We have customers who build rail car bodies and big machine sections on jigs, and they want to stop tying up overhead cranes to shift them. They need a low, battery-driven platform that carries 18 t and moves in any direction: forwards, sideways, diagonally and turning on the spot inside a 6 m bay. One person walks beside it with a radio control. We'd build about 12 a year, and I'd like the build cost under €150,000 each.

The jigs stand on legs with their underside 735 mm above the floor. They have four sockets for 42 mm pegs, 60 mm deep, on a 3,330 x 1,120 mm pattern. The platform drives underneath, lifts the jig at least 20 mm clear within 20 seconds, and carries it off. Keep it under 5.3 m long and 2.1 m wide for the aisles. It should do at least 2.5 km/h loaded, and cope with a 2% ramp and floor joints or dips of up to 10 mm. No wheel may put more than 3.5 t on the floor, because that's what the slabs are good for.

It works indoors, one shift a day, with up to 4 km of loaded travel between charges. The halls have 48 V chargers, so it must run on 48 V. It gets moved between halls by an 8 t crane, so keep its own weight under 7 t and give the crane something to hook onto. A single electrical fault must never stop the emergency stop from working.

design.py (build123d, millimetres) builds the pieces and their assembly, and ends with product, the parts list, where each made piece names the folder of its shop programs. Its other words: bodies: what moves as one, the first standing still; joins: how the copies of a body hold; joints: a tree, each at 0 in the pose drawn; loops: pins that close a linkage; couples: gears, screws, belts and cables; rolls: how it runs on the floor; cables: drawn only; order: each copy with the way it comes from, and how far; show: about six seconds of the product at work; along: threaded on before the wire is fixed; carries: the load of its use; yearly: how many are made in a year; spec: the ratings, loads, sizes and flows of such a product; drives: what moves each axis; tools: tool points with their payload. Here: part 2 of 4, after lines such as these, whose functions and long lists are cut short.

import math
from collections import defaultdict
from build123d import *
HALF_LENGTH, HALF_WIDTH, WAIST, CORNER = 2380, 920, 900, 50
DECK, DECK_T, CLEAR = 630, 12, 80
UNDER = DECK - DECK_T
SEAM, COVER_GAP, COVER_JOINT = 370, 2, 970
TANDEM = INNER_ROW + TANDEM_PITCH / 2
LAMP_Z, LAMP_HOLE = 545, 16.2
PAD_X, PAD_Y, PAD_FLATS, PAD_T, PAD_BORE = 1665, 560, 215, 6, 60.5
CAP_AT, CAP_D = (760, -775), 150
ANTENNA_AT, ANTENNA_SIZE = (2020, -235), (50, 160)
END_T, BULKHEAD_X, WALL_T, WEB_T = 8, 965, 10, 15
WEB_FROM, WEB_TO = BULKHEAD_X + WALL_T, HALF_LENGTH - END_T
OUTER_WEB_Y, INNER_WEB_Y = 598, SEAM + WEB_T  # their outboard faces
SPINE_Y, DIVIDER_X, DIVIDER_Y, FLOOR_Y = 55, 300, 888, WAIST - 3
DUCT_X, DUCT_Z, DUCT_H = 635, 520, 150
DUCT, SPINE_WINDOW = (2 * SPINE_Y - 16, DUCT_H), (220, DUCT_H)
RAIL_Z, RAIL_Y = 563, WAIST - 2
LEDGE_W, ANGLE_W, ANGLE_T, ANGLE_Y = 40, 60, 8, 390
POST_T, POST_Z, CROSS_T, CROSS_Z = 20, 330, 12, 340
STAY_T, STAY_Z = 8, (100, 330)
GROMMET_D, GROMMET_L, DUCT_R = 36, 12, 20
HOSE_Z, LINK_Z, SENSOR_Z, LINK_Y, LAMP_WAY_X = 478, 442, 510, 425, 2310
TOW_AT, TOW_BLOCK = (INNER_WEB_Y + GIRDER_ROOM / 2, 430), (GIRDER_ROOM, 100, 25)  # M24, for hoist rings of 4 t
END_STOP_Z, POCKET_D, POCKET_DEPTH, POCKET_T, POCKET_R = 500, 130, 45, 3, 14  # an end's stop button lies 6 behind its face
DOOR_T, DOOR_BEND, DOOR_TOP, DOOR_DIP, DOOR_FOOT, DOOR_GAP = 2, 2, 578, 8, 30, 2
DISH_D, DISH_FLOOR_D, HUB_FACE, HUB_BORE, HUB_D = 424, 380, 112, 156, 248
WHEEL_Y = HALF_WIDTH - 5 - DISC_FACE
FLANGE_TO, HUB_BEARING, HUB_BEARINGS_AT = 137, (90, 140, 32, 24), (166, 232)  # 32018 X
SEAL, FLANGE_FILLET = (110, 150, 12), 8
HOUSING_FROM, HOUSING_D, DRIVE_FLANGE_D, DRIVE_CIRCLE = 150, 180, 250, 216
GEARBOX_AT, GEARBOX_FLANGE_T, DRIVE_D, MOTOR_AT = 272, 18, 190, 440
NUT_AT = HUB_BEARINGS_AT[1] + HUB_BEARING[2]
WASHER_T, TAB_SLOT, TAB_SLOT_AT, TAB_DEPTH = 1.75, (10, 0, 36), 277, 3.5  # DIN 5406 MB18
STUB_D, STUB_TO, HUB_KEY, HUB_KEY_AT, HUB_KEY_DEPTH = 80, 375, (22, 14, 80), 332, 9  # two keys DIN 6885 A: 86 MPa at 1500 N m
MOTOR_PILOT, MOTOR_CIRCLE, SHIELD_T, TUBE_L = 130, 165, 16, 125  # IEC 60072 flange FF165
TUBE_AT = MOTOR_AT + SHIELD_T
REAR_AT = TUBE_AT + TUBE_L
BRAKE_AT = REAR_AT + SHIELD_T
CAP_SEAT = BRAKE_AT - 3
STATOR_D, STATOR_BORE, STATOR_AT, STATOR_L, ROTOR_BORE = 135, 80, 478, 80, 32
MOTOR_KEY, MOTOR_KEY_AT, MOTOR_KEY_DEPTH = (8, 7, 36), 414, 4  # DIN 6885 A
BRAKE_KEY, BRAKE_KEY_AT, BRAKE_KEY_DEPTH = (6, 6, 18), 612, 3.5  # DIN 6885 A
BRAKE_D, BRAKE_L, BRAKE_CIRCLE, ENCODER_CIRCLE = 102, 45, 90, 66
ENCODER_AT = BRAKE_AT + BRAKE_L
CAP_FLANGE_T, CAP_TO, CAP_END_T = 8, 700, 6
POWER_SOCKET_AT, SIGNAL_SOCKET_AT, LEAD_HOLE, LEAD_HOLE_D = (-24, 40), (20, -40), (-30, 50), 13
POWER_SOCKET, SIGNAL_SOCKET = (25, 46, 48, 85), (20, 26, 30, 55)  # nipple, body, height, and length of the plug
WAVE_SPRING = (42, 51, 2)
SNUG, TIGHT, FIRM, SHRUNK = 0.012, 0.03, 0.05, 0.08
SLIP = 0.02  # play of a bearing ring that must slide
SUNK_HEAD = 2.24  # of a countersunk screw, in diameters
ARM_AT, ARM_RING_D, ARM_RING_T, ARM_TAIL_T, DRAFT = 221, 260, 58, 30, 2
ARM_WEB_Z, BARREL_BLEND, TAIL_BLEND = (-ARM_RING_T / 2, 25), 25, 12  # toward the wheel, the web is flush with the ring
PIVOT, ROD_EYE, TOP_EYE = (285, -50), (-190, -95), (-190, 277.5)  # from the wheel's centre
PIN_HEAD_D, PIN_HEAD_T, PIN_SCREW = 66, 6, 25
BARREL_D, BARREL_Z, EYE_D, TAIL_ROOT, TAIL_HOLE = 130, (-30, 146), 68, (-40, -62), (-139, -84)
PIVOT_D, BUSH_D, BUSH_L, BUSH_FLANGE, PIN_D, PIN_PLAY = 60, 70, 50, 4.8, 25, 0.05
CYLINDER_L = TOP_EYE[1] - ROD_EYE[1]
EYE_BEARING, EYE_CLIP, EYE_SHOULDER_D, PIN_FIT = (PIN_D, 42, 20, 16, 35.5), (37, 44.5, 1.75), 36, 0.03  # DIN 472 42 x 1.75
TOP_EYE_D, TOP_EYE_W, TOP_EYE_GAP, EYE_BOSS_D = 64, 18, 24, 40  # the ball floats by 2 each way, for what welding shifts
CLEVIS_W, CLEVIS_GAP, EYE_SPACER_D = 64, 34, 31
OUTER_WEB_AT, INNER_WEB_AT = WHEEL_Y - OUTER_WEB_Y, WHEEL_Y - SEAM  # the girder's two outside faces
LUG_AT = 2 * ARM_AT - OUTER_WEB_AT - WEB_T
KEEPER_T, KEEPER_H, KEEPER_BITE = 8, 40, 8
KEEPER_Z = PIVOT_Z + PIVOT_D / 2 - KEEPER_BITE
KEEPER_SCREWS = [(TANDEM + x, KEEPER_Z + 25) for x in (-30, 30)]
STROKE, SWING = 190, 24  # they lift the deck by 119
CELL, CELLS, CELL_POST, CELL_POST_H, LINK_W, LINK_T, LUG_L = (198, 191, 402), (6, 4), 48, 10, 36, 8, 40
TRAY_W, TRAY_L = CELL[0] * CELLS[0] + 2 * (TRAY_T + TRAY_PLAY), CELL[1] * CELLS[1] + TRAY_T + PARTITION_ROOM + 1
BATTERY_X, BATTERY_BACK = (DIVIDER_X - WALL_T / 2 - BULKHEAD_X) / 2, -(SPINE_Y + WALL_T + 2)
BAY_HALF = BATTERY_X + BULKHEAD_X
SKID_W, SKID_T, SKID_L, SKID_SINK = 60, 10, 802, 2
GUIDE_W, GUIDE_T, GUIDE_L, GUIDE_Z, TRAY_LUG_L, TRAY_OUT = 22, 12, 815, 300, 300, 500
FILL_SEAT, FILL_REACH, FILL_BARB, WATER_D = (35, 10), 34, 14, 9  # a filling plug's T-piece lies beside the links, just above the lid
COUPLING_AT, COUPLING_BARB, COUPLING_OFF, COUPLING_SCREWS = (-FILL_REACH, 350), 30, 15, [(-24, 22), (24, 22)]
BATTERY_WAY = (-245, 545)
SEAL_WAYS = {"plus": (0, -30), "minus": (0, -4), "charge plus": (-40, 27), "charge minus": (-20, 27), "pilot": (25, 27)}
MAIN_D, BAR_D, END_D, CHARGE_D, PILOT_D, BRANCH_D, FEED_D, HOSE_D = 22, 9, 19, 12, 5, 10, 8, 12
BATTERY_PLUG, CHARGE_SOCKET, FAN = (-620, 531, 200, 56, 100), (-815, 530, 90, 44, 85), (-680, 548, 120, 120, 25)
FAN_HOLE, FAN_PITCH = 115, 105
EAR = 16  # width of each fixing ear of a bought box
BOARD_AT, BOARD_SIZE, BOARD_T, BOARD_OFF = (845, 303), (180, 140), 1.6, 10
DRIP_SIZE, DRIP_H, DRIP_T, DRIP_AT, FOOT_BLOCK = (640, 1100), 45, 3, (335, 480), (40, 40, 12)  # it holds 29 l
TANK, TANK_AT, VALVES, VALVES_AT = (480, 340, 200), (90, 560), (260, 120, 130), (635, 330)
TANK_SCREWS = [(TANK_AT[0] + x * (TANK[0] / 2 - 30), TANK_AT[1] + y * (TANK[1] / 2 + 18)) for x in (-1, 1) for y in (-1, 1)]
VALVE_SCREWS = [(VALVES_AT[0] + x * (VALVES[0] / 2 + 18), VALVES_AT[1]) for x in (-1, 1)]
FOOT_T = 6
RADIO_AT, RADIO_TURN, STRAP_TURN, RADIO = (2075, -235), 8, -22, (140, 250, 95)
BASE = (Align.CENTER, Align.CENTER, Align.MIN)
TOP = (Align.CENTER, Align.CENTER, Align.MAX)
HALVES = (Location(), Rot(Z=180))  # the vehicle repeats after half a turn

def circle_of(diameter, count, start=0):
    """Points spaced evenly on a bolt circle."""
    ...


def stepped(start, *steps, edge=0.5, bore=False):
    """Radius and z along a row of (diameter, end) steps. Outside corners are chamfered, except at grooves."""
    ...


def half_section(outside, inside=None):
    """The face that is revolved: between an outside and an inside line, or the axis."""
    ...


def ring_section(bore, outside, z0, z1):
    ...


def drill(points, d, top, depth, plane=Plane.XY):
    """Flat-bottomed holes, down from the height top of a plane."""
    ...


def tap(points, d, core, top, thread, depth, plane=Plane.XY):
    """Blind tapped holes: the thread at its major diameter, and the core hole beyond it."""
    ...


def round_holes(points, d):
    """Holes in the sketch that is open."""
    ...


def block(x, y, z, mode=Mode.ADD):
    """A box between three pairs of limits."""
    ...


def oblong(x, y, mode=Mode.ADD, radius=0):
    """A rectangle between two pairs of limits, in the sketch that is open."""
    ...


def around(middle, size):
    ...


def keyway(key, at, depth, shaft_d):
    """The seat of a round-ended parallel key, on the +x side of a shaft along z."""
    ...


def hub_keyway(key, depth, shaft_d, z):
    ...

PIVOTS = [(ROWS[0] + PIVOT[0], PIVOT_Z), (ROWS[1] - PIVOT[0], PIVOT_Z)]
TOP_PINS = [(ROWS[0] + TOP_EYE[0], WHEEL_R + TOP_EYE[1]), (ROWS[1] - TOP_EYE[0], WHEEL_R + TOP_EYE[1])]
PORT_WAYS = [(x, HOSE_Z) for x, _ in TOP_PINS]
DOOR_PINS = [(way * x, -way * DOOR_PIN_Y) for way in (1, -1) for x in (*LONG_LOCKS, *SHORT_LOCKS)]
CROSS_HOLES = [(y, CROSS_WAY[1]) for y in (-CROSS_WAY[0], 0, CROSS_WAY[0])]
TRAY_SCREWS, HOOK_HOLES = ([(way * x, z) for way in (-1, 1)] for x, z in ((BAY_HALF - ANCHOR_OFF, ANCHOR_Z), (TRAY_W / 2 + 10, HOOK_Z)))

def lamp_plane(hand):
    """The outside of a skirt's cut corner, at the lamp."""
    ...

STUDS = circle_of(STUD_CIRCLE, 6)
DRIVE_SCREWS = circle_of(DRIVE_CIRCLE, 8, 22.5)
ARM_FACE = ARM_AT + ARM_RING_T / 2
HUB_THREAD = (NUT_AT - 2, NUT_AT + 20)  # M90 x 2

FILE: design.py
SPIGOT_AT = -15  # its end shows at the bottom of the wheel's bore
HUB_SHAFT = stepped(SPIGOT_AT, (HUB_BORE - 0.2, HUB_FACE), (HUB_D, FLANGE_TO), (HUB_BEARING[0] + TIGHT, HUB_THREAD[1]), (STUB_D, STUB_TO), edge=1.5)
HUB_RIB = (HUB_BEARINGS_AT[0] + HUB_BEARING[2], HUB_BEARINGS_AT[1])  # the backs of both cups bear on it
HUB_HOUSING = (stepped(HOUSING_FROM, (HOUSING_D - 0.2, ARM_FACE), (DRIVE_FLANGE_D, GEARBOX_AT), edge=1),
               stepped(HOUSING_FROM, (SEAL[1] - SHRUNK, HOUSING_FROM + SEAL[2]), (HUB_BEARING[1] - TIGHT, HUB_RIB[0]), (126, HUB_RIB[1]),
                       (HUB_BEARING[1] - TIGHT, GEARBOX_AT), bore=True))
SPACER_BORE, SPACER_MOUTH = HUB_BEARING[0] - FIRM, FLANGE_FILLET + 1
SPACER = (stepped(FLANGE_TO, (SEAL[0] + 12, FLANGE_TO + SPACER_MOUTH), (SEAL[0], HUB_BEARINGS_AT[0]), edge=1),
          [(SPACER_BORE / 2 + SPACER_MOUTH, FLANGE_TO), (SPACER_BORE / 2, FLANGE_TO + SPACER_MOUTH),
           *stepped(FLANGE_TO, (SPACER_BORE, HUB_BEARINGS_AT[0]), bore=True)[2:]])
BUSH = stepped(-BUSH_L, (BUSH_D + SHRUNK, 0), (88, BUSH_FLANGE)), stepped(-BUSH_L, (PIVOT_D + 0.12, BUSH_FLANGE), edge=1, bore=True)
PIVOT_PIN = stepped(OUTER_WEB_AT - 2, (PIVOT_D - PIN_PLAY, INNER_WEB_AT + 20), edge=2)
PIN_CLIP = (23.9, 31, 1.2)  # DIN 471 25 x 1.2
ROD_GROOVE = (CLEVIS_W + 0.5, CLEVIS_W + 0.6 + PIN_CLIP[2])
ROD_PIN = stepped(-5, (35, 0), (PIN_D - PIN_FIT, ROD_GROOVE[0]), (PIN_CLIP[0], ROD_GROOVE[1]), (PIN_D - PIN_FIT, ROD_GROOVE[0] + 5), edge=1)
TOP_PIN = stepped(-PIN_HEAD_T, (PIN_HEAD_D, 0), (PIN_D - PIN_FIT, LUG_AT + WEB_T - OUTER_WEB_AT + 3), edge=1)
EYE_SEAT, EYE_GROOVE = EYE_BEARING[1] - SNUG, (EYE_BEARING[3] / 2, EYE_BEARING[3] / 2 + EYE_CLIP[2] + 0.1)
EYE_BORE = [*stepped(-ARM_TAIL_T / 2, (EYE_SHOULDER_D, -EYE_GROOVE[0]), (EYE_SEAT, EYE_GROOVE[0]), (EYE_CLIP[1], EYE_GROOVE[1]), (EYE_SEAT, ARM_TAIL_T / 2 - 1), edge=0),
            (EYE_SEAT / 2 + 1, ARM_TAIL_T / 2)]
EYE_SPACER_L = (CLEVIS_GAP - EYE_BEARING[2]) / 2 - 0.1
EYE_SPACER = stepped(0, (EYE_SPACER_D, EYE_SPACER_L), edge=0.4), stepped(0, (PIN_D + 0.2, EYE_SPACER_L), bore=True)


def make_hub_shaft():
    with BuildPart() as shaft:
        revolve(half_section(HUB_SHAFT))
        fillet(shaft.edges().filter_by(GeomType.CIRCLE).sort_by_distance((0, 0, FLANGE_TO))[0], FLANGE_FILLET)
        drill(STUDS, 16, FLANGE_TO, FLANGE_TO - HUB_FACE)
        drill([(0, 0)], 14, SPIGOT_AT + 20, 20)
        for turn in HALVES:
            extrude(turn * keyway(HUB_KEY, HUB_KEY_AT, HUB_KEY_DEPTH, STUB_D), amount=20, mode=Mode.SUBTRACT)
        extrude(keyway(TAB_SLOT, TAB_SLOT_AT, TAB_DEPTH, HUB_BEARING[0]), amount=20, mode=Mode.SUBTRACT)
    return shaft.part


def make_hub_housing():
    # Bolted into the arm, which is too long for the lathe's swing
    with BuildPart() as housing:
        revolve(half_section(*HUB_HOUSING))
        drill(DRIVE_SCREWS, 15.5, GEARBOX_AT, GEARBOX_AT - ARM_FACE)
    return housing.part


def make_bearing_spacer():  # it bridges the fillet of the shaft's flange, and the seal runs on it
    with BuildPart() as spacer:
        revolve(half_section(*SPACER))
    return spacer.part


def boss_section(d, low, high):
    """Half section of a cast boss that is drawn both ways from z = 0."""
    slope = math.tan(math.radians(DRAFT))
    return half_section([(d / 2 + low * slope, low), (d / 2, 0), (d / 2 - high * slope, high)])


def link_outline(d, at, end_d):
    """The straight-sided web from a circle about the origin to a smaller one."""
    turn = math.atan2(at[1], at[0])
    lean = math.acos((d - end_d) / 2 / math.hypot(*at))
    sides = [(math.cos(turn + way * lean), math.sin(turn + way * lean)) for way in (-1, 1)]
    with BuildSketch(mode=Mode.PRIVATE) as outline:
        Polygon(*[(at[0] + x * end_d / 2, at[1] + y * end_d / 2) for x, y in sides], *[(x * d / 2, y * d / 2) for x, y in sides[::-1]], align=None)
    return outline.sketch


def arm_casting(hand, stock=0):
    """The arm's body, parted at z = 0, with stock on the faces that are milled."""
    web, tail = link_outline(ARM_RING_D - 10, PIVOT, BARREL_D - 6), (ROD_EYE[0] - TAIL_ROOT[0], ROD_EYE[1] - TAIL_ROOT[1])
    with BuildPart() as arm:
        features = [revolve(boss_section(ARM_RING_D, -ARM_RING_T / 2, ARM_RING_T / 2 + stock)),
                    *[extrude(web, amount=abs(z), dir=(0, 0, z), taper=DRAFT) for z in ARM_WEB_Z],
                    extrude(Pos(*TAIL_ROOT) * link_outline(100, tail, EYE_D - 12), amount=ARM_TAIL_T / 2 - 2, both=True, taper=DRAFT),
                    revolve(Pos(*PIVOT) * boss_section(BARREL_D, BARREL_Z[0] - 10, BARREL_Z[1] + stock), Axis((*PIVOT, 0), (0, 0, 1))),
                    revolve(Pos(*ROD_EYE) * boss_section(EYE_D, -ARM_TAIL_T / 2, ARM_TAIL_T / 2), Axis((*ROD_EYE, 0), (0, 0, 1)))]
        corners = new_edges(*features, combined=arm.part)
        on_web = corners.filter_by_position(Axis.Z, ARM_WEB_Z[1] - 0.1, ARM_WEB_Z[1] + 0.1).sort_by(Axis.X)
        fillet(on_web[-1], BARREL_BLEND)
        fillet(on_web[:-1] + corners.group_by(Axis.Z)[0], 3)
        fillet(corners.filter_by_position(Axis.X, -ARM_RING_D / 2, 0), TAIL_BLEND)
        split(bisect_by=Plane.XY.offset(BARREL_Z[0] - stock))  # the barrel's outer end is faced into its fillet
        if hand < 0:
            mirror(about=Plane.YZ, mode=Mode.REPLACE)
    return arm.part


CHAMBER = [(BUSH_D / 2 - 4, BARREL_Z[0] + BUSH_L), (BUSH_D / 2 + 2, BARREL_Z[0] + BUSH_L + 6),
           (BUSH_D / 2 + 2, BARREL_Z[1] - BUSH_L - 6), (BUSH_D / 2 - 4, BARREL_Z[1] - BUSH_L)]  # cored, it holds the pivot's grease


def web_holes(hand):
    """Three holes by which the casting is screwed down for milling. The web's two lie near its edges, where it is twisted least."""
    return [*[(hand * 170, PIVOT[1] + 20 + y) for y in (-70, 70)], (hand * TAIL_HOLE[0], TAIL_HOLE[1])]


def nipple_plane(hand):
    """Under the barrel, where the grease goes in."""
    middle = sum(BARREL_Z) / 2
    return Plane(origin=(hand * PIVOT[0], PIVOT[1] - BARREL_D / 2 + middle * math.tan(math.radians(DRAFT)), middle), x_dir=(1, 0, 0), z_dir=(0, -1, 0))


def make_swing_arm(hand):
    # Ductile iron EN-GJS-500-7
    with BuildPart(mode=Mode.PRIVATE) as chamber:
        revolve(half_section(CHAMBER))
    with BuildPart(mode=Mode.PRIVATE) as seat:
        revolve(half_section(EYE_BORE))
    with BuildPart() as arm:
        add(arm_casting(hand))
        drill([(0, 0)], HOUSING_D, ARM_RING_T, 2 * ARM_RING_T)
        drill([(hand * PIVOT[0], PIVOT[1])], BUSH_D, BARREL_Z[1], BARREL_Z[1] - BARREL_Z[0])
        with Locations((hand * PIVOT[0], PIVOT[1])):
            add(chamber.part, mode=Mode.SUBTRACT)
        with Locations((hand * ROD_EYE[0], ROD_EYE[1])):  # the spherical bearing lies between a shoulder and a circlip
            add(seat.part, mode=Mode.SUBTRACT)
        drill(web_holes(hand), 8, ARM_RING_T, 2 * ARM_RING_T)
        tap(DRIVE_SCREWS, 14, 12, ARM_RING_T / 2, 32, ARM_RING_T)
        tap([(0, 0)], 10, 9, 1, 10, 32, nipple_plane(hand))  # M10 x 1
    return arm.part


def make_left_hand_arm():
    return make_swing_arm(1)


def make_right_hand_arm():
    return make_swing_arm(-1)


def make_pivot_bush():
    with BuildPart() as bush:
        revolve(half_section(*BUSH))
    return bush.part


def make_pivot_pin():
    with BuildPart() as pin:
        revolve(half_section(PIVOT_PIN))
        block(around(0, PIVOT_D), (PIVOT_D / 2 - KEEPER_BITE, PIVOT_D), (INNER_WEB_AT - 0.2, INNER_WEB_AT + KEEPER_T + 0.2), Mode.SUBTRACT)
    return pin.part


def make_keeper():  # it lies in the slots of both pivot pins of a tandem
    with BuildPart() as keeper:
        with BuildSketch():
            oblong(around(TANDEM, 210), (KEEPER_Z + 0.2, KEEPER_Z + KEEPER_H), radius=4)
            round_holes(KEEPER_SCREWS, 11)
        extrude(amount=KEEPER_T)
    return keeper.part


def make_top_pin():  # a screw through its head holds it to the outer web
    with BuildPart() as pin:
        revolve(half_section(TOP_PIN))
        drill([(0, -PIN_SCREW)], 9, 0, PIN_HEAD_T)
    return pin.part


def make_rod_pin():  # hardened under the ball and ground, as the top pin is
    with BuildPart() as pin:
        revolve(half_section(ROD_PIN))
    return pin.part


def make_eye_spacer():  # two keep the ball in the middle of the rod's clevis
    with BuildPart() as spacer:
        revolve(half_section(*EYE_SPACER))
    return spacer.part


# ================================================================ servo motor
MOTOR_SCREWS, BRAKE_SCREWS, ENCODER_SCREWS = circle_of(MOTOR_CIRCLE, 4, 45), circle_of(BRAKE_CIRCLE, 3, 90), circle_of(ENCODER_CIRCLE, 2)
SHIELD_SCREWS, CAP_SCREWS, CAP_BORE = circle_of(MOTOR_CIRCLE, 2), circle_of(MOTOR_CIRCLE, 3, 90), 132
MOTOR_BEARING = (25, 52, 15)  # 6205
SOCKETS = {"Power socket": (POWER_SOCKET_AT, POWER_SOCKET), "Signal socket": (SIGNAL_SOCKET_AT, SIGNAL_SOCKET)}
SPIGOT_L, TUBE_BORE, EYE_AT = 4, STATOR_D - 3, TUBE_AT + TUBE_L / 2
MOTOR_BEARINGS_AT = (TUBE_AT + SPIGOT_L - MOTOR_BEARING[2], REAR_AT - SPIGOT_L)
SPRING_AT = MOTOR_BEARINGS_AT[1] + MOTOR_BEARING[2]  # the rear bearing floats, and a wave spring presses the shaft against the front one
FRONT_SHIELD = (stepped(MOTOR_AT - 3.5, (MOTOR_PILOT - 0.05, MOTOR_AT), (DRIVE_D, TUBE_AT), (TUBE_BORE - 0.05, TUBE_AT + SPIGOT_L)),
                stepped(MOTOR_AT - 3.5, (45, MOTOR_BEARINGS_AT[0]), (MOTOR_BEARING[1] - SNUG, TUBE_AT + SPIGOT_L), bore=True))
STATOR_TUBE = stepped(TUBE_AT, (DRIVE_D, REAR_AT)), stepped(TUBE_AT, (TUBE_BORE, STATOR_AT), (STATOR_D - SHRUNK, REAR_AT), bore=True)
REAR_SHIELD = (stepped(REAR_AT - SPIGOT_L, (STATOR_D - SHRUNK - 0.05, REAR_AT), (DRIVE_D, CAP_SEAT), (CAP_BORE - 0.1, BRAKE_AT)),
               stepped(REAR_AT - SPIGOT_L, (MOTOR_BEARING[1] + SLIP, SPRING_AT + WAVE_SPRING[2]), (42, BRAKE_AT), bore=True))
MOTOR_CAP = (stepped(CAP_SEAT, (DRIVE_D, CAP_SEAT + CAP_FLANGE_T), (142, CAP_TO), edge=1),
             stepped(CAP_SEAT, (CAP_BORE, CAP_TO - CAP_END_T), (0, CAP_TO), edge=1, bore=True))
MOTOR_SHAFT = stepped(392, (24, MOTOR_AT), (MOTOR_BEARING[0] + SNUG, TUBE_AT + SPIGOT_L), (ROTOR_BORE + 2, STATOR_AT),
                      (ROTOR_BORE + FIRM, STATOR_AT + STATOR_L), (ROTOR_BORE - 2, MOTOR_BEARINGS_AT[1]), (MOTOR_BEARING[0] + SNUG, BRAKE_AT + 3),
                      (20, BRAKE_AT + 28), (12, ENCODER_AT + 28))


def end_face(z, way):
    """A face across the motor's axis, seen from that way along it."""
    return Plane(origin=(0, 0, z), x_dir=(1, 0, 0), z_dir=(0, 0, way))


SHIELD_FACES, TUBE_FACES = ((end_face(front, -1), end_face(rear, 1)) for front, rear in ((MOTOR_AT, CAP_SEAT), (TUBE_AT, REAR_AT)))
SHIELD_SINK, SHIELD_THREAD = 13.6, (15, 19)


def shield_holes(face):
    """For the two screws that clock a shield and hold it to the tube."""
    with Locations(face), Locations(*SHIELD_SCREWS):
        CounterSinkHole(3.3, SHIELD_SINK / 2, counter_sink_angle=90)


def make_front_shield():
    with BuildPart() as shield:
        revolve(half_section(*FRONT_SHIELD))
        drill(MOTOR_SCREWS, 11, TUBE_AT, SHIELD_T)
        shield_holes(SHIELD_FACES[0])
    return shield.part


def make_stator_tube():  # of steel, so that the stator stays tight when it is hot
    with BuildPart() as tube:
        revolve(half_section(*STATOR_TUBE))
        drill(MOTOR_SCREWS, 11, REAR_AT, TUBE_L)
        for face in TUBE_FACES:
            tap(SHIELD_SCREWS, 6, 5, 0, *SHIELD_THREAD, face)
        top = Plane(origin=(0, DRIVE_D / 2, EYE_AT), x_dir=(1, 0, 0), z_dir=(0, 1, 0))
        drill([(0, 0)], 21, 0, 2, top)
        tap([(0, 0)], 8, 6.8, -2, 15, 18, top)
    return tube.part


def make_rear_shield():
    with BuildPart() as shield:
        revolve(half_section(*REAR_SHIELD))
        drill(MOTOR_SCREWS, 11, BRAKE_AT, SHIELD_T)
        drill(CAP_SCREWS, 5, BRAKE_AT, SHIELD_T)
        shield_holes(SHIELD_FACES[1])
        drill([LEAD_HOLE], LEAD_HOLE_D, BRAKE_AT, SHIELD_T + SPIGOT_L)
        drill(BRAKE_SCREWS, 5, BRAKE_AT, SHIELD_T + SPIGOT_L)
    return shield.part


def make_motor_cap():
    with BuildPart() as cap:
        revolve(half_section(*MOTOR_CAP))
        drill(MOTOR_SCREWS, 18, CAP_SEAT + CAP_FLANGE_T, CAP_FLANGE_T)  # it comes off over the heads of the motor's screws
        drill(CAP_SCREWS, 5.5, CAP_SEAT + CAP_FLANGE_T, CAP_FLANGE_T)
        for at, size in SOCKETS.values():
            drill([at], size[0], CAP_TO, CAP_END_T)
    return cap.part


def make_motor_shaft():
    with BuildPart() as shaft:
        revolve(half_section(MOTOR_SHAFT))
        extrude(keyway(MOTOR_KEY, MOTOR_KEY_AT, MOTOR_KEY_DEPTH, 24), amount=10, mode=Mode.SUBTRACT)
        extrude(keyway(BRAKE_KEY, BRAKE_KEY_AT, BRAKE_KEY_DEPTH, 20), amount=10, mode=Mode.SUBTRACT)
    return shaft.part


# ================================================================ bought: fasteners and bearings
def shank(d, length):
    lead = min(0.12 * d, 0.6)
    return [(d / 2 - lead, -length), (d / 2, lead - length), (d / 2, 0)]


def hex_socket(flats, top, depth):
    with BuildSketch(Plane.XY.offset(top), mode=Mode.PRIVATE) as socket:
        RegularPolygon(flats / 2, 6, major_radius=False)
    extrude(socket.sketch, amount=-depth, mode=Mode.SUBTRACT)


def make_cap_screw(d, length):  # ISO 4762
    head, key = {3: (5.5, 2.5), 4: (7, 3), 5: (8.5, 4), 6: (10, 5), 8: (13, 6), 10: (16, 8), 12: (18, 10), 14: (21, 12)}[d]
    with BuildPart() as screw:
        revolve(half_section([*shank(d, length), (head / 2, 0), (head / 2, 0.9 * d), (head / 2 - 0.09 * d, d)]))
        hex_socket(key, d, 0.55 * d)
    return screw.part


def make_sunk_screw(d, length):  # ISO 10642
    with BuildPart() as screw:
        revolve(half_section([*shank(d, length)[:2], (d / 2, (1 - SUNK_HEAD) * d / 2), (SUNK_HEAD * d / 2, 0)]))
        hex_socket({6: 4, 8: 5}[d], 0, 0.44 * d)
    return screw.part


def make_pole_screw():  # its head is sheathed in plastic, and seals on the link
    with BuildPart() as screw:
        revolve(half_section([*shank(10, 20), (15, 0), (15, 3), (11, 4), (11, 11), (10, 12)]))
        hex_socket(8, 12, 6)
    return screw.part


def make_strip_screw():  # ISO 7380 M6 x 20
    with BuildPart() as screw:
        revolve(half_section([*shank(6, 20), (5.25, 0), (5.25, 0.5), (4.3, 2), (2.4, 3.3)]))
        hex_socket(4, 3.3, 2)
    return screw.part


def make_rod(d, length, top=0):
    with BuildPart() as rod:
        revolve(half_section(stepped(top - length, (d, top), edge=0.6)))
    return rod.part


def make_ring(bore, outside, z0, z1):
    with BuildPart() as ring:
        revolve(ring_section(bore, outside, z0, z1))
    return ring.part


def make_nut(d, flats, height, collar=0):  # ISO 4032, or with a collar ISO 7040
    with BuildPart() as nut:
        with BuildSketch():
            RegularPolygon(flats / 2, 6, major_radius=False)
        extrude(amount=height)
        r, edge = flats / 2, 0.062 * flats
        revolve(half_section([(r, 0), (1.16 * r, edge), (1.16 * r, height - edge), (r, height)]), mode=Mode.INTERSECT)
        if collar:
            revolve(half_section([(0.94 * r, height), (0.94 * r, height + collar / 2), (0.8 * r, height + collar)]))
        drill([(0, 0)], d, height + collar, height + collar)
    return nut.part


def make_locknut(bore, outside, width):  # DIN 981, four slots for a hook spanner
    with BuildPart() as nut:
        revolve(ring_section(bore, outside, 0, width))
        with PolarLocations(outside / 2, 4):
            Box(outside / 12, outside / 10, width, align=BASE, mode=Mode.SUBTRACT)
    return nut.part


def make_tab_washer():  # DIN 5406: its inner tab lies in the shaft's slot, and one outer tab is bent into the nut's
    bore = HUB_BEARING[0]
    with BuildPart() as washer:
        with BuildSketch():
            Circle(55)
            with Locations(*PolarLocations(58, 17).locations[1:]):
                Rectangle(10, 9)
            round_holes([(0, 0)], bore + 0.2)
            oblong((bore / 2 - TAB_DEPTH + 0.2, 57), around(0, TAB_SLOT[0] - 0.4))
        extrude(amount=WASHER_T)
        block((57 - WASHER_T, 57), around(0, TAB_SLOT[0] - 0.4), (0, 9))
    return washer.part


def make_taper_ring(size, outer):
    """The cup, or the cone with its rollers, of a taper roller bearing. The cone's back is at the top."""
    bore, outside, width, cup = size
    race = lambda z: (bore / 2 + (outside - bore) / 2 * (0.42 + 0.24 * z / width) + 0.1 * outer, z)
    with BuildPart() as ring:
        if outer:
            revolve(half_section([(outside / 2, 0), (outside / 2, cup)], [race(0), race(cup)]))
        else:
            revolve(half_section([race(0), race(width)], [(bore / 2, 0), (bore / 2, width)]))
    return ring.part


def make_ball_ring(outer):
    """The inner ring of the motor's bearing, or the outer one with its balls, which lie in the inner's groove."""
    bore, outside, width = MOTOR_BEARING
    land, groove, side = 33.6 + 0.2 * outer, 32.6 + 0.2 * outer, 5.5 + 0.1 * outer
    race = [(land / 2, 0), (land / 2, side), (groove / 2, side), (groove / 2, width - side), (land / 2, width - side), (land / 2, width)]
    seat = [((outside if outer else bore) / 2, z) for z in (0, width)]
    with BuildPart() as ring:
        revolve(half_section(race, seat))
    return ring.part


def make_eye_ball():  # the inner ring of a spherical bearing
    bore, outside, width, _, ball = EYE_BEARING
    with BuildPart() as ring:
        Sphere(ball / 2)
        revolve(ring_section(bore, outside, -width / 2, width / 2), mode=Mode.INTERSECT)
    return ring.part


def make_eye_race(outside, width):  # what holds that ball
    with BuildPart() as ring:
        Cylinder(outside / 2, width)
        Sphere(EYE_BEARING[4] / 2 + 0.04, mode=Mode.SUBTRACT)
    return ring.part


def make_key(key, at, depth, shaft_d):  # DIN 6885 A
    with BuildPart() as body:
        extrude(keyway(key, at, depth, shaft_d), amount=key[1])
    return body.part


def make_circlip(bore, outside, thickness):
    with BuildPart() as clip:
        revolve(ring_section(bore, outside, 0, thickness))
        block((0, outside), (-1.5, 1.5), (0, thickness), Mode.SUBTRACT)
    return clip.part


def make_seal(bore, outside, width):  # with a dust lip; its open side is at the top
    lip, root = bore / 2 - width / 30, bore / 2 + width / 4
    with BuildPart() as seal:
        revolve(half_section([(outside / 2, 0), (outside / 2, width)],
                             [(lip, 0), (root, width / 4), (lip, 0.6 * width), (root, 0.75 * width), (outside / 2 - width / 4, width / 3), (outside / 2 - width / 6, width)]))
    return seal.part


def make_eye_bolt():  # DIN 580 M8
    with BuildPart() as bolt:
        revolve(half_section([*shank(8, 13), (10, 0), (10, 3), (6, 7)]))
        with Locations((0, 0, 18.2)):
            Torus(14, 4, rotation=(90, 0, 0))
    return bolt.part


def make_grease_nipple():  # DIN 71412 A M10 x 1
    with BuildPart() as nipple:
        with BuildSketch():
            RegularPolygon(5.5, 6, major_radius=False)
        extrude(amount=3)
        revolve(half_section([*shank(10, 5.5), (5, 3), (2.4, 5.5), (3.25, 8), (2, 10.5)]))
        drill([(0, 0)], 2, 10.5, 16)
    return nipple.part


def make_door_lock():  # its cross bar stands upright behind the rail
    grip = DOOR_T + WALL_T
    with BuildPart() as lock:
        revolve(half_section([(6, -grip - 6), (6, 0), (13, 0), (13, 2), (10, 4)]))
        block(around(0, 6), around(0, 18), (-grip - 6, -grip))
        block(around(0, 8), around(0, 8), (0, 4), Mode.SUBTRACT)
    return lock.part


# ================================================================ bought: drive parts
CARRIER, SUN, GEARBOX_THREAD = (300, 410), (388, MOTOR_AT - 6), 29


def make_gearbox_case():
    with BuildPart() as case:
        revolve(half_section(
            stepped(NUT_AT, (HUB_BEARING[1] - 0.1, GEARBOX_AT), (DRIVE_FLANGE_D, GEARBOX_AT + GEARBOX_FLANGE_T), (DRIVE_D, MOTOR_AT), edge=1),
            stepped(NUT_AT, (130, 285), (110.2, CARRIER[0]), (150.2, CARRIER[1]), (50.2, MOTOR_AT - 4), (MOTOR_PILOT, MOTOR_AT), bore=True)))
        drill(DRIVE_SCREWS, 15.5, GEARBOX_AT + GEARBOX_FLANGE_T, GEARBOX_FLANGE_T)
        drill(MOTOR_SCREWS, 10, MOTOR_AT, GEARBOX_THREAD)
    return case.part


def make_gearbox_output():
    with BuildPart() as carrier:
        revolve(half_section(stepped(286, (110, CARRIER[0] + 0.1), (150, CARRIER[1] - 0.1)),
                             stepped(286, (STUB_D, STUB_TO + 3), (0, SUN[0] - 0.1), (50.2, CARRIER[1] - 0.1), bore=True)))
        with Locations(*HALVES):
            hub_keyway(HUB_KEY, HUB_KEY_DEPTH, STUB_D, (286, STUB_TO + 3))
    return carrier.part


def make_gearbox_input():
    with BuildPart() as sun:
        revolve(half_section(stepped(SUN[0], (50, SUN[1])), stepped(SUN[0], (0, SUN[0] + 4), (24, SUN[1]), bore=True)))
        hub_keyway(MOTOR_KEY, MOTOR_KEY_DEPTH, 24, (SUN[0] + 4, SUN[1]))
    return sun.part


def make_stator():
    with BuildPart() as stator:
        revolve(ring_section(STATOR_BORE, STATOR_D, STATOR_AT, STATOR_AT + STATOR_L))
        with BuildPart() as winding:
            revolve(ring_section(STATOR_BORE + 6, STATOR_D - 10, STATOR_AT - 14, STATOR_AT + STATOR_L + 14))
            fillet(winding.edges().filter_by(GeomType.CIRCLE), 6)
    return stator.part


def make_brake_body():
    with BuildPart() as brake:
        revolve(half_section(stepped(BRAKE_AT, (BRAKE_D, ENCODER_AT), edge=1),
                             stepped(BRAKE_AT, (40.4, BRAKE_AT + 8), (77, BRAKE_AT + 16), (40.4, BRAKE_AT + 26), (26, ENCODER_AT), bore=True)))
        drill(BRAKE_SCREWS, 5.5, ENCODER_AT, BRAKE_L)
        drill(ENCODER_SCREWS, 3, ENCODER_AT, 8)
    return brake.part


def make_brake_rotor():
    with BuildPart() as rotor:
        revolve(half_section(stepped(BRAKE_AT + 3, (40, BRAKE_AT + 8.1), (76, BRAKE_AT + 15.9), (40, BRAKE_AT + 25)),
                             stepped(BRAKE_AT + 3, (20, BRAKE_AT + 25), bore=True)))
        hub_keyway(BRAKE_KEY, BRAKE_KEY_DEPTH, 20, (BRAKE_AT, ENCODER_AT))
    return rotor.part


def make_encoder_body():
    with BuildPart() as encoder:
        revolve(half_section(stepped(ENCODER_AT, (74, ENCODER_AT + 2), (58, ENCODER_AT + 34)),
                             stepped(ENCODER_AT, (22.2, ENCODER_AT + 30), (0, ENCODER_AT + 34), bore=True)))
        drill(ENCODER_SCREWS, 3.4, ENCODER_AT + 2, 2)
    return encoder.part


def make_motor_socket(nipple, body, height, length):  # an angle socket with its plug
    with BuildPart() as socket:
        revolve(half_section([(nipple / 2, -CAP_END_T), (nipple / 2, 0), (body / 2, 0), (body / 2, height)]))
        with Locations((0, 0, height / 2 + 1)):
            Cylinder(body / 2 - 1.5, length, rotation=(-90, 0, 0), align=BASE)
        drill([(0, 0)], nipple - 6, 8, 8 + CAP_END_T)
    return socket.part


# A cylinder hangs along -y from its top eye, with its pins along z. Bore 63, rod 36.
PISTON_AT, PISTON_L, GLAND_AT, PORT_FACE = 42, 32, 295, 64


def make_cylinder_barrel():
    hang = Plane(origin=(0, 0, 0), x_dir=(1, 0, 0), z_dir=(0, -1, 0))
    top = TOP_PINS[0][1]
    with BuildPart(mode=Mode.PRIVATE) as tube:
        revolve(half_section(stepped(22, (73, GLAND_AT), edge=3), stepped(22, (0, PISTON_AT), (63, PISTON_AT + PISTON_L + STROKE), (36, GLAND_AT), bore=True)))
    with BuildPart() as barrel:
        add(make_eye_race(TOP_EYE_D, TOP_EYE_W))
        with Locations(hang):
            add(tube.part)
        block(around(0, 36), (LINK_Z - top - 16, SENSOR_Z - top + 12), (33, PORT_FACE))  # hose-burst valve, G3/8 ports and sensor plug
    return barrel.part


def make_cylinder_rod():
    hang = Plane(origin=(0, 0, 0), x_dir=(1, 0, 0), z_dir=(0, -1, 0))
    with BuildPart(mode=Mode.PRIVATE) as piston:
        revolve(half_section(stepped(PISTON_AT, (62.9, PISTON_AT + PISTON_L), (35.9, CYLINDER_L - 64))))
    with BuildPart() as rod:
        with BuildSketch():
            oblong(around(0, 50), (-CYLINDER_L, 74 - CYLINDER_L))
            with Locations((0, -CYLINDER_L)):
                Circle(25)
        extrude(amount=CLEVIS_W / 2, both=True)
        block(around(0, 60), (-CYLINDER_L - 30, 62 - CYLINDER_L), around(0, CLEVIS_GAP), Mode.SUBTRACT)
        with Locations(hang):
            add(piston.part)
        drill([(0, -CYLINDER_L)], PIN_D, CLEVIS_W / 2, CLEVIS_W)
    return rod.part

# ================================================================ bought: electrics and hydraulics
def make_box(width, height, depth, hole=5.5, slant=0, fins=0):
    """A bought unit in a case with two fixing ears, and a row of terminals on its face."""
    with BuildPart() as unit:
        with BuildSketch():
            RectangleRounded(width, height, 5)
        extrude(amount=depth - 8)
        block(around(0, width + 2 * EAR), around(0, height - 10), (0, 3))
        drill([(way * (width + EAR) / 2, way * slant) for way in (-1, 1)], hole, 3, 3)
        if fins:
            with Locations((0, -25, depth - 8)), GridLocations((width - 20) / (fins - 1), 1, fins, 1):
                Box(4, height - 70, 8, align=BASE)
            block(around(0, width - 20), (height / 2 - 50, height / 2 - 10), (0, depth))
        else:
            block(around(0, width - 20), around(0, height - 16), (0, depth))
    return unit.part


def make_grommet(d):
    with BuildPart() as grommet:
        revolve(half_section(stepped(-GROMMET_L, (d + 0.4, 0), (d + 8, 3)), stepped(-GROMMET_L, (d - 6, 3), bore=True)))
    return grommet.part


def make_duct_grommet(width, height, squeeze=0.2):
    with BuildPart() as grommet:
        for grow, amount in ((2 * squeeze, -WALL_T), (10, 3)):
            with BuildSketch():
                RectangleRounded(width + grow, height + grow, DUCT_R + grow / 2)
                RectangleRounded(width - 6, height - 6, DUCT_R - 3, mode=Mode.SUBTRACT)
            extrude(amount=amount)
    return grommet.part


def make_board_spacer():
    with BuildPart() as spacer:
        with BuildSketch():
            RegularPolygon(2.75, 6, major_radius=False)
        extrude(amount=BOARD_OFF)
        Cylinder(1.5, 6, align=TOP)
        drill([(0, 0)], 3, BOARD_OFF, BOARD_OFF - 2)
    return spacer.part


def make_cable_seal():  # its membrane closes tight round each cable
    with BuildPart() as seal:
        add(make_duct_grommet(*DUCT[::-1], 0.8))
        with BuildSketch():
            RectangleRounded(*DUCT[::-1], DUCT_R)
            for at, d in zip(SEAL_WAYS.values(), (MAIN_D, MAIN_D, CHARGE_D, CHARGE_D, PILOT_D)):
                round_holes([at], d)
        extrude(amount=3)
    return seal.part


def make_charging_socket():
    width, height, depth = CHARGE_SOCKET[2:]
    with BuildPart() as socket:
        add(make_box(width, height, depth, 6.6))
        block((width / 2 - 40, width / 2), around(0, height - 12), (12, depth - 16), Mode.SUBTRACT)  # its mouth faces the door
        block((width / 2 - 40, width / 2), (0, height / 2 - 6), around(depth / 2, 6))  # key
    return socket.part


def make_fan():  # its blades run between two guards
    size, _, depth = FAN[2:]
    with BuildPart() as fan:
        with BuildSketch():
            RectangleRounded(size, size, 6)
            round_holes([(0, 0)], FAN_HOLE)
            round_holes([(u * FAN_PITCH / 2, -u * FAN_PITCH / 2) for u in (-1, 1)], 4.5)
            Circle(22)
            with GridLocations(12, 1, 9, 1):
                Rectangle(2, size)
        extrude(amount=depth)
    return fan.part


CELL_POSTS, POLE_Z = [(0, way * CELL_POST) for way in (-1, 1)], CELL[2] + CELL_POST_H


def make_cell():
    with BuildPart() as cell:
        Box(CELL[0] - 0.4, CELL[1] - 0.4, CELL[2], align=BASE)
        chamfer(cell.edges().group_by(Axis.Z)[0], 3)
        with Locations((0, 0, CELL[2])), Locations(*CELL_POSTS):
            Cylinder(14, CELL_POST_H, align=BASE)
        drill(CELL_POSTS, 10, POLE_Z, 15)
        drill([(0, 0)], FILL_SEAT[0], CELL[2], FILL_SEAT[1])
    return cell.part


WATER_Z = WATER_D / 2 + 0.5


def make_filling_plug():
    with BuildPart() as plug:
        revolve(half_section(stepped(1 - FILL_SEAT[1], (FILL_SEAT[0] + FIRM, 0), (FILL_SEAT[0] + 5, 16), edge=1)))
        block((-FILL_REACH, 0), around(0, WATER_D), around(WATER_Z, WATER_D - 2))
        with Locations((-FILL_REACH, 0, WATER_Z)):
            Cylinder(WATER_D / 2, 2 * FILL_BARB, rotation=(90, 0, 0))
    return plug.part


def make_filling_coupling():  # a flow wheel behind a window, a barb to each side, and the quick coupling, which points down
    with BuildPart() as coupling:
        with BuildSketch():
            RectangleRounded(2 * COUPLING_BARB + 4, 60, 5)
            round_holes(COUPLING_SCREWS, 5.5)
        extrude(amount=3)
        Cylinder(20, 26, align=BASE)
        with Locations((0, 0, COUPLING_OFF)):
            Cylinder(WATER_D / 2, 2 * COUPLING_BARB, rotation=(0, 90, 0))
            Cylinder(8, 60, rotation=(90, 0, 0), align=BASE)
    return coupling.part


def make_link(length, ends=(0, 1)):
    """A flat conductor along x, with an eye at those of its ends."""
    with BuildPart() as link:
        with BuildSketch():
            with Locations((length / 2, 0)):
                SlotCenterToCenter(length, LINK_W)
            round_holes([(end * length, 0) for end in ends], 10.5)
        extrude(amount=LINK_T)
    return link.part


PUMP_MOTOR_TOP, FILTER_TOP = TANK[2] + 195, TANK[2] + 70


def make_power_unit():
    w, d, h = TANK
    with BuildPart() as unit:
        Box(w, d, h, align=BASE)
        fillet(unit.edges().filter_by(Axis.Z), 20)
        block(around(0, w), around(0, d + 70), (0, FOOT_T))
        block(around(0, w + 16), around(0, d + 16), (h - 8, h))
        for x, y, diameter, top in ((-90, 0, 200, h + 20), (-90, 0, 160, PUMP_MOTOR_TOP), (150, -70, 90, FILTER_TOP), (150, 90, 50, h + 50)):
            with Locations((x, y, h)):  # flange, motor over the immersed pump, return filter, filler
                Cylinder(diameter / 2, top - h, align=BASE)
        block(around(0, 30), (0, d / 2 + 10), (50, 170))  # sight glass with level and temperature switch
        drill([(x - TANK_AT[0], y - TANK_AT[1]) for x, y in TANK_SCREWS], 11, FOOT_T, FOOT_T)
    return unit.part


VALVE_PORTS, SOLENOID_L, VALVE_DRIVER_H = (-75, -25, 25, 75), 70, 30


def make_valve_block():
    w, d, h = VALVES
    with BuildPart() as valves:
        Box(w, d, h, align=BASE)
        block(around(0, w + 70), around(0, 60), (0, FOOT_T))
        for x in VALVE_PORTS:  # one section for each corner
            with Locations((x, -30, h)):
                Cylinder(11, 20, align=BASE)  # G3/8 union
            with Locations((x, 30, h)):
                Cylinder(18, SOLENOID_L, align=BASE)  # proportional lifting valve, behind its check valve
            with Locations(Plane(origin=(x, d / 2, 0), x_dir=(1, 0, 0), z_dir=(0, 1, 0))):
                with Locations((0, -90)):
                    Cylinder(18, SOLENOID_L, align=BASE)  # proportional lowering valve
                    Cylinder(10, SOLENOID_L + 20, align=BASE)  # its knob, for lowering by hand
                with Locations((0, -40)):
                    Cylinder(11, 55, align=BASE)  # pressure sensor
        with Locations((w / 2 - 18, 30, h)):
            Cylinder(17, SOLENOID_L, align=BASE)  # seat valve between the two front corners
        block((VALVE_PORTS[0] - 20, w / 2), around(30, 40), (h + SOLENOID_L, h + SOLENOID_L + VALVE_DRIVER_H))  # driver, wired to coils and sensors
        drill([(x - VALVES_AT[0], 0) for x, _ in VALVE_SCREWS], 11, FOOT_T, FOOT_T)
    return valves.part


# ================================================================ bought: what the operator sees
DEVICE_DEPTH, STOP_NECK = 40, 12


def make_device(hole, *front):
    """A panel device: its body behind the panel's face, and (diameter, height) steps in front."""
    with BuildPart() as device:
        revolve(half_section(stepped(-DEVICE_DEPTH, (hole, 0), *front, edge=0.8)))
    return device.part


def make_stop_button():  # its neck clamps sheet of 1 to 6; the contact block lies behind that
    with BuildPart() as button:
        revolve(half_section(stepped(-DEVICE_DEPTH, (20, -STOP_NECK), (22, 0), (60, 1.5), (34, 16), edge=0.8)))
    return button.part


def make_stop_head():
    with BuildPart() as head:
        revolve(half_section([(12, 16), (12, 22), (20, 26), (20, 34), (14, 39)]))
    return head.part


def make_service_socket():
    with BuildPart() as socket:
        Cylinder(8, DEVICE_DEPTH, align=TOP)
        Box(30, 32, 10, align=BASE)
    return socket.part


def make_corner_lamp():
    with BuildPart() as lamp:
        revolve(half_section([(8, -14), (8, 0), (17, 0), (17, 5), (15, 11), (10, 16), (4, 18)]))
    return lamp.part


def make_antenna():
    with BuildPart() as antenna:
        with BuildSketch():
            RectangleRounded(*ANTENNA_SIZE, 6)
        extrude(amount=DECK_T)
        block(around(0, ANTENNA_SIZE[0] + 30), around(0, ANTENNA_SIZE[1] + 20), (-12, 0))
    return antenna.part


GUARD_X, GUARD_Y, GUARD_Z, RADIO_FOOT = 84, 112, 152, 6


def make_radio_case():
    w, d, h = RADIO
    with BuildPart() as case:
        for z, shrink in ((RADIO_FOOT, 32), (35, 10), (h, 0)):
            with BuildSketch(Plane.XY.offset(z)):
                RectangleRounded(w - shrink, d - shrink, 16)
        loft(ruled=True)
        for way in (-1, 1):
            block(around(0, 60), (way * (d / 2 - 20), way * d / 2), (10, h - 10))  # bosses of the side switches
        with GridLocations(w - 56, d - 56, 2, 2):
            Cylinder(8, RADIO_FOOT, align=BASE)  # feet
    return case.part


def make_radio_top():
    w, d, h = RADIO
    with BuildPart() as top:
        with BuildSketch(Plane.XY.offset(h)):
            RectangleRounded(w + 2, d + 2, 17)
        extrude(amount=14)
        with Locations((0, -55, h + 14), (0, 55, h + 14)):  # joysticks
            Cone(26, 8, 16, align=BASE)
            Cylinder(9, 40, align=BASE)
        with Locations((0, 0, h + 14)), GridLocations(96, 45, 2, 4):  # toggles
            Cylinder(5, 14, align=BASE)
        for way in (-1, 1):  # the two hoops of the guard
            with BuildSketch(Plane.XZ.offset(way * GUARD_Y)):
                with BuildLine():
                    FilletPolyline((-50, h + 8), (-GUARD_X - 8, GUARD_Z + 2), (0, GUARD_Z + 16), (GUARD_X + 8, GUARD_Z + 2), (50, h + 8), radius=9)
                trace(line_width=13)
            extrude(amount=7, both=True)
            block(around(0, 56), (way * d / 2, way * (d / 2 + 4)), (h - 30, h + 6))  # field of the side switches
            with Locations(*[(x, way * (d / 2 + 8), h - 16) for x in (-14, 14)]):
                Cylinder(9, 10, rotation=(90, 0, 0))
    return top.part


def make_radio_stop():
    with BuildPart() as head:
        revolve(half_section([(8, 0), (8, 8), (14, 10), (14, 15), (10, 18)]))
    return head.part


def make_radio_rail():
    with BuildPart() as rail:
        Cylinder(6, 2 * GUARD_Y - 14, rotation=(90, 0, 0))
    return rail.part


def make_radio_strap():
    """The waist belt, which hangs from the guard over the end of the deck."""
    edge = HALF_LENGTH - RADIO_AT[0] - GUARD_X
    with BuildPart() as strap:
        with BuildSketch(Plane.XZ):
            with BuildLine():
                FilletPolyline((-20, GUARD_Z + 7.5), (80, GUARD_Z + 7.5), (edge + 45, 25), (edge + 55, -130), radius=40)
            trace(line_width=3)
        extrude(amount=45, both=True)
    return strap.part


def make_spare_pack():
    with BuildPart() as pack:
        Box(62, 125, 20, align=BASE)
        fillet(pack.edges().filter_by(Axis.Z), 6)
        block(around(0, 50), (48, 58), (20, 27))
    return pack.part


# ================================================================ layout: where each copy stands, what holds it, and when it goes in
# Screws are of class 10.9, studs of 8.8. All but those of covers, poles and wheel nuts go in with medium thread-locker.
# The flange faces of hub, gearbox and motor get a liquid sealant.
places, bodies = defaultdict(list), defaultdict(list, frame=[])
joins, joints, loops, couples, drives, wheels, cables, order = [], [], [], [], [], [], [], []
X, Y, Z = Vector(1, 0, 0), Vector(0, 1, 0), Vector(0, 0, 1)
QUARTERS = [(end, side) for side in (-1, 1) for end in (-1, 1)]
GUIDES = [Pos(BATTERY_X + way * (BAY_HALF - GUIDE_W / 2), BATTERY_BACK, GUIDE_Z) for way in (-1, 1)]
TRAY = Pos(BATTERY_X, BATTERY_BACK, CLEAR + SKID_T)


def frame_at(origin, x, z):
    return Plane(origin=origin, x_dir=x, z_dir=z).location


def point(at, *local):
    return (at * Pos(*local)).position


def way_of(at, *local):
    return point(at, *local) - at.position


def put(piece, at, body="frame"):
    places[piece].append(at)
    bodies[body].append(f"{piece}-{len(places[piece])}")
    return bodies[body][-1]


def step(steps, copies, way=None, travel=0, **more):
    """One step of assembly: the copies come from that way, over that distance."""
    copies = [copies] if isinstance(copies, str) else list(copies)
    steps.append({"put": copies, **({"from": list(way), "travel": travel} if way else {}), **more})
    return copies[0]


def fit(steps, piece, at, way=None, travel=0, body="frame", **held):
    """Places a copy, joins it (press=..., weld=[...]) and adds its step."""
    copy = put(piece, at, body)
    for how, others in held.items():
        joins.extend([copy, other, how] for other in ([others] if isinstance(others, str) else others))
    return step(steps, copy, way, travel)


def screws(steps, piece, at, points, z, travel, body="frame", then=()):
    """Screws on the height z of a frame, driven along its -z. Then is the rest of their way out."""
    copies = [put(piece, at * Pos(x, y, z), body) for x, y in points]
    if then:
        step(steps, copies, path=[list(way_of(at, 0, 0, travel)), *then])
    else:
        step(steps, copies, way_of(at, 0, 0, 1), travel)


def group(steps, name, built, way=None, travel=0, **more):
    steps.append({"group": name, "steps": built})
    step(steps, "@" + name, way, travel, **more)


def lying(end, side, low, thickness):
    """A flat plate drawn in the first quadrant, turned or flipped into another."""
    return frame_at((0, 0, low + thickness * (end != side)), end * X, end * side * Z)


def lengthwise(end, y0, y1):
    """An upright plate between two y, with its x toward that end and its y up."""
    return frame_at((0, max(y0, y1) if end > 0 else min(y0, y1), 0), end * X, -end * Y)


def crosswise(side, x0, x1):
    """An upright plate between two x, with its x toward that side and its y up."""
    return frame_at((min(x0, x1) if side > 0 else max(x0, x1), 0, 0), side * Y, side * X)


END_STOPS = {end: frame_at((end * (HALF_LENGTH - POCKET_DEPTH), 0, END_STOP_Z), Y, end * X) for end in (-1, 1)}


def lay_drip_tray(floor):
    steps, at = [], Pos(*DRIP_AT, CLEAR) * Rot(Z=90)
    tray = fit(steps, "Drip tray", at)
    for y in (DRIP_SIZE[1] / 2 - DRIP_T, 2 * DRIP_T - DRIP_SIZE[1] / 2):
        fit(steps, "Drip tray end", at * frame_at((0, y, 0), X, -Y), Z, 60, weld=tray)
    for spot in TANK_SCREWS + VALVE_SCREWS:
        fit(steps, "Foot block", Pos(*spot, CLEAR + DRIP_T), Z, 60, weld=tray)
    joins.append([tray, floor, "weld"])
    group(order, "drip tray", steps, Y, 800)


def lay_frame():
    """Welded upside down on the deck plates; MAG fillet welds, with butt welds ground flush in the deck.
    Stringers and ledges are welded on the side away from the covers. The skirts go on last, once the girders are bored, faced and reamed in line."""
    middle, deck, bulkhead, end_plate, inner, behind, spine, divider, linings = {}, {}, {}, {}, {}, {}, {}, {}, []
    for half, side in zip(HALVES, (-1, 1)):
        middle[side] = put("Deck middle", half * Pos(0, 0, UNDER))
    step(order, middle[-1])
    for end in (-1, 1):
        bulkhead[end] = put("Bulkhead", crosswise(end, end * BULKHEAD_X, end * WEB_FROM))
    for end in (-1, 1):
        deck[end, -1] = fit(order, "Deck end", lying(end, -1, UNDER, DECK_T), end * X, 50, weld=middle[-1])
        step(order, bulkhead[end], -Z, 50)
    for end in (-1, 1):
        deck[end, 1] = fit(order, "Deck end", lying(end, 1, UNDER, DECK_T), Z, 50)
    step(order, middle[1], Z, 50)
    joins.extend([deck[end, 1], middle[1], "weld"] for end in (-1, 1))
    joins.extend([deck[end, side], bulkhead[end], "weld"] for end, side in QUARTERS)
    for end, side in QUARTERS:
        plate = deck[end, side]
        corner, eye_boss = corner_name(end, side), lambda x, z, at, way: frame_at((end * x, side * (WHEEL_Y - at), z), X, way)
        for k, (x, z) in enumerate(TOP_PINS):
            steps = []
            lug = fit(steps, "Cylinder lug", Pos(end * x, 0, z) * lengthwise(end, side * (WHEEL_Y - LUG_AT), side * (WHEEL_Y - LUG_AT - WEB_T)), weld=plate)
            fit(steps, "Eye boss", eye_boss(x, z, LUG_AT, side * Y), side * Y, 40, weld=lug)
            group(order, f"{corner} lug {k + 1}", steps, -Z, 100)
        post = fit(order, "Load post", crosswise(side, *around(end * TANDEM, POST_T)), -Z, 600, weld=plate)
        steps = []
        outer = fit(steps, "Outer web", lengthwise(end, side * OUTER_WEB_Y, side * (OUTER_WEB_Y - WEB_T)), weld=[plate, bulkhead[end], post])
        for x, z in TOP_PINS:
            fit(steps, "Eye boss", eye_boss(x, z, OUTER_WEB_AT + WEB_T, -side * Y), -side * Y, 40, weld=outer)
        group(order, f"{corner} web", steps, -Z, 600)
        inner[end, side] = fit(order, "Inner web", lengthwise(end, side * SEAM, side * INNER_WEB_Y), -Z, 600, weld=[plate, bulkhead[end], post])
        for web, y, way in ((outer, OUTER_WEB_Y - WEB_T, -side * Y), (inner[end, side], INNER_WEB_Y, side * Y)):
            bosses = [put("Pivot boss", frame_at((end * x, side * y, z), X, way)) for x, z in PIVOTS]
            joins.extend([boss, web, "weld"] for boss in bosses)
            step(order, bosses, path=[list(way * 20), [0, 0, -300]])
        linings += [("Grommet", post, (end * (TANDEM + POST_T / 2), side * LINK_Y, LINK_Z), end * X),
                    ("Grommet", outer, (end * LAMP_WAY_X, side * OUTER_WEB_Y, LAMP_Z), side * Y),
                    ("Grommet", inner[end, side], (end * LAMP_WAY_X, side * SEAM, LAMP_Z), -side * Y),
                    *[("Duct grommet", inner[end, side], (end * x, side * SEAM, z), -side * Y) for x, z in PORT_WAYS]]
        fit(order, "Towing block", frame_at((end * WEB_TO, side * TOW_AT[0], TOW_AT[1]), Y, -end * X), end * X, 50, weld=[outer, inner[end, side]])
        behind[end, side] = [plate, bulkhead[end], fit(order, "Skirt stay", crosswise(side, *around(end * TANDEM, STAY_T)), side * Y, 50, weld=outer)]
        fit(order, "Ledge", lying(end, side, UNDER - DECK_T, DECK_T), Z, 50, weld=inner[end, side])
        fit(order, "Pad", Pos(end * PAD_X, side * PAD_Y, DECK), Z, 30, weld=plate)
        end_plate[end, side] = [plate, outer, inner[end, side]]
    for end in (-1, 1):
        member = fit(order, "Cross member", crosswise(end, *around(end * TANDEM, CROSS_T)), -Z, 600, weld=[inner[end, -1], inner[end, 1]])
        linings += [("Grommet", member, (end * (TANDEM + CROSS_T / 2), y, z), end * X) for y, z in CROSS_HOLES]
        linings.append(("Duct grommet", bulkhead[end], (end * WEB_FROM, 0, DUCT_Z), end * X))
        steps = []
        plate = fit(steps, "End plate", crosswise(end, end * WEB_TO, end * HALF_LENGTH), weld=end_plate[end, -1] + end_plate[end, 1])
        fit(steps, "Stop pocket", END_STOPS[end], -end * X, 50, weld=plate)
        group(order, f"{'front' if end < 0 else 'rear'} end", steps, end * X, 60)
        for side in (-1, 1):
            behind[end, side].append(plate)
    walls = list(bulkhead.values())
    for half, side in zip(HALVES, (-1, 1)):
        seats[side] = fit(order, "Cap seat", half * Pos(*CAP_AT, UNDER - PAD_T), -Z, 600, weld=middle[side])
        stringer = fit(order, "Stringer", half * frame_at((0, -ANGLE_Y, UNDER), -X, -Z), -Z, 600, weld=[middle[side], *walls])
        spine[side] = fit(order, "Spine web", lengthwise(1, side * SPINE_Y, side * (SPINE_Y + WALL_T)), -Z, 600, weld=walls)
        divider[side] = fit(order, "Divider", half * crosswise(1, *around(DIVIDER_X, WALL_T)), -Z, 600, weld=[middle[side], spine[side], stringer])
        rails[side] = fit(order, "Door rail", half * lengthwise(1, -RAIL_Y, WALL_T - RAIL_Y), -Z, 600, weld=[middle[side], *walls])
        linings.append(("Window grommet", spine[side], (DUCT_X, side * (SPINE_Y + WALL_T), DUCT_Z), side * Y))
    for at, (x, z), inward, wall in zip(GUIDES, TRAY_SCREWS, (X, -X), (bulkhead[-1], divider[-1])):
        fit(order, "Guide rail", at, -Z, 300, weld=wall)
        fit(order, "Tray anchor", TRAY * frame_at((x, -TRAY_L, z), inward, -Y), -Z, 300, weld=wall)
    linings.append(("Cable seal", divider[-1], (DIVIDER_X + WALL_T / 2, *BATTERY_WAY), X))
    for end in (-1, 1):
        plate = fit(order, "Spine rib", crosswise(end, *around(end * DIVIDER_X, WALL_T)), -Z, 600, weld=spine.values())
        linings.append(("Duct grommet", plate, (end * (DIVIDER_X + WALL_T / 2), 0, DUCT_Z), end * X))
    floor = fit(order, "Floor", Pos(0, 0, CLEAR - WALL_T), -Z, 50, weld=[*walls, *spine.values(), *divider.values()])
    lay_drip_tray(floor)
    for end, side in QUARTERS:
        at, hand = frame_at((0, side * HALF_WIDTH, 0), end * X, -end * Y), end * side
        skirts[end, side] = fit(order, "Left hand skirt" if hand > 0 else "Right hand skirt", at, side * Y, 100, weld=behind[end, side])
        lamps[end, side] = at * lamp_plane(hand).location
    for x, y in DOOR_PINS:
        fit(order, "Door pin", Pos(x, y, CLEAR - WALL_T), -Z, 40, press=floor)
    for piece, wall, at, way in linings:
        copy = put(piece, frame_at(at, Z.cross(way), way))
        joins.append([copy, wall, "press"])
        step(order, copy, way, 20)
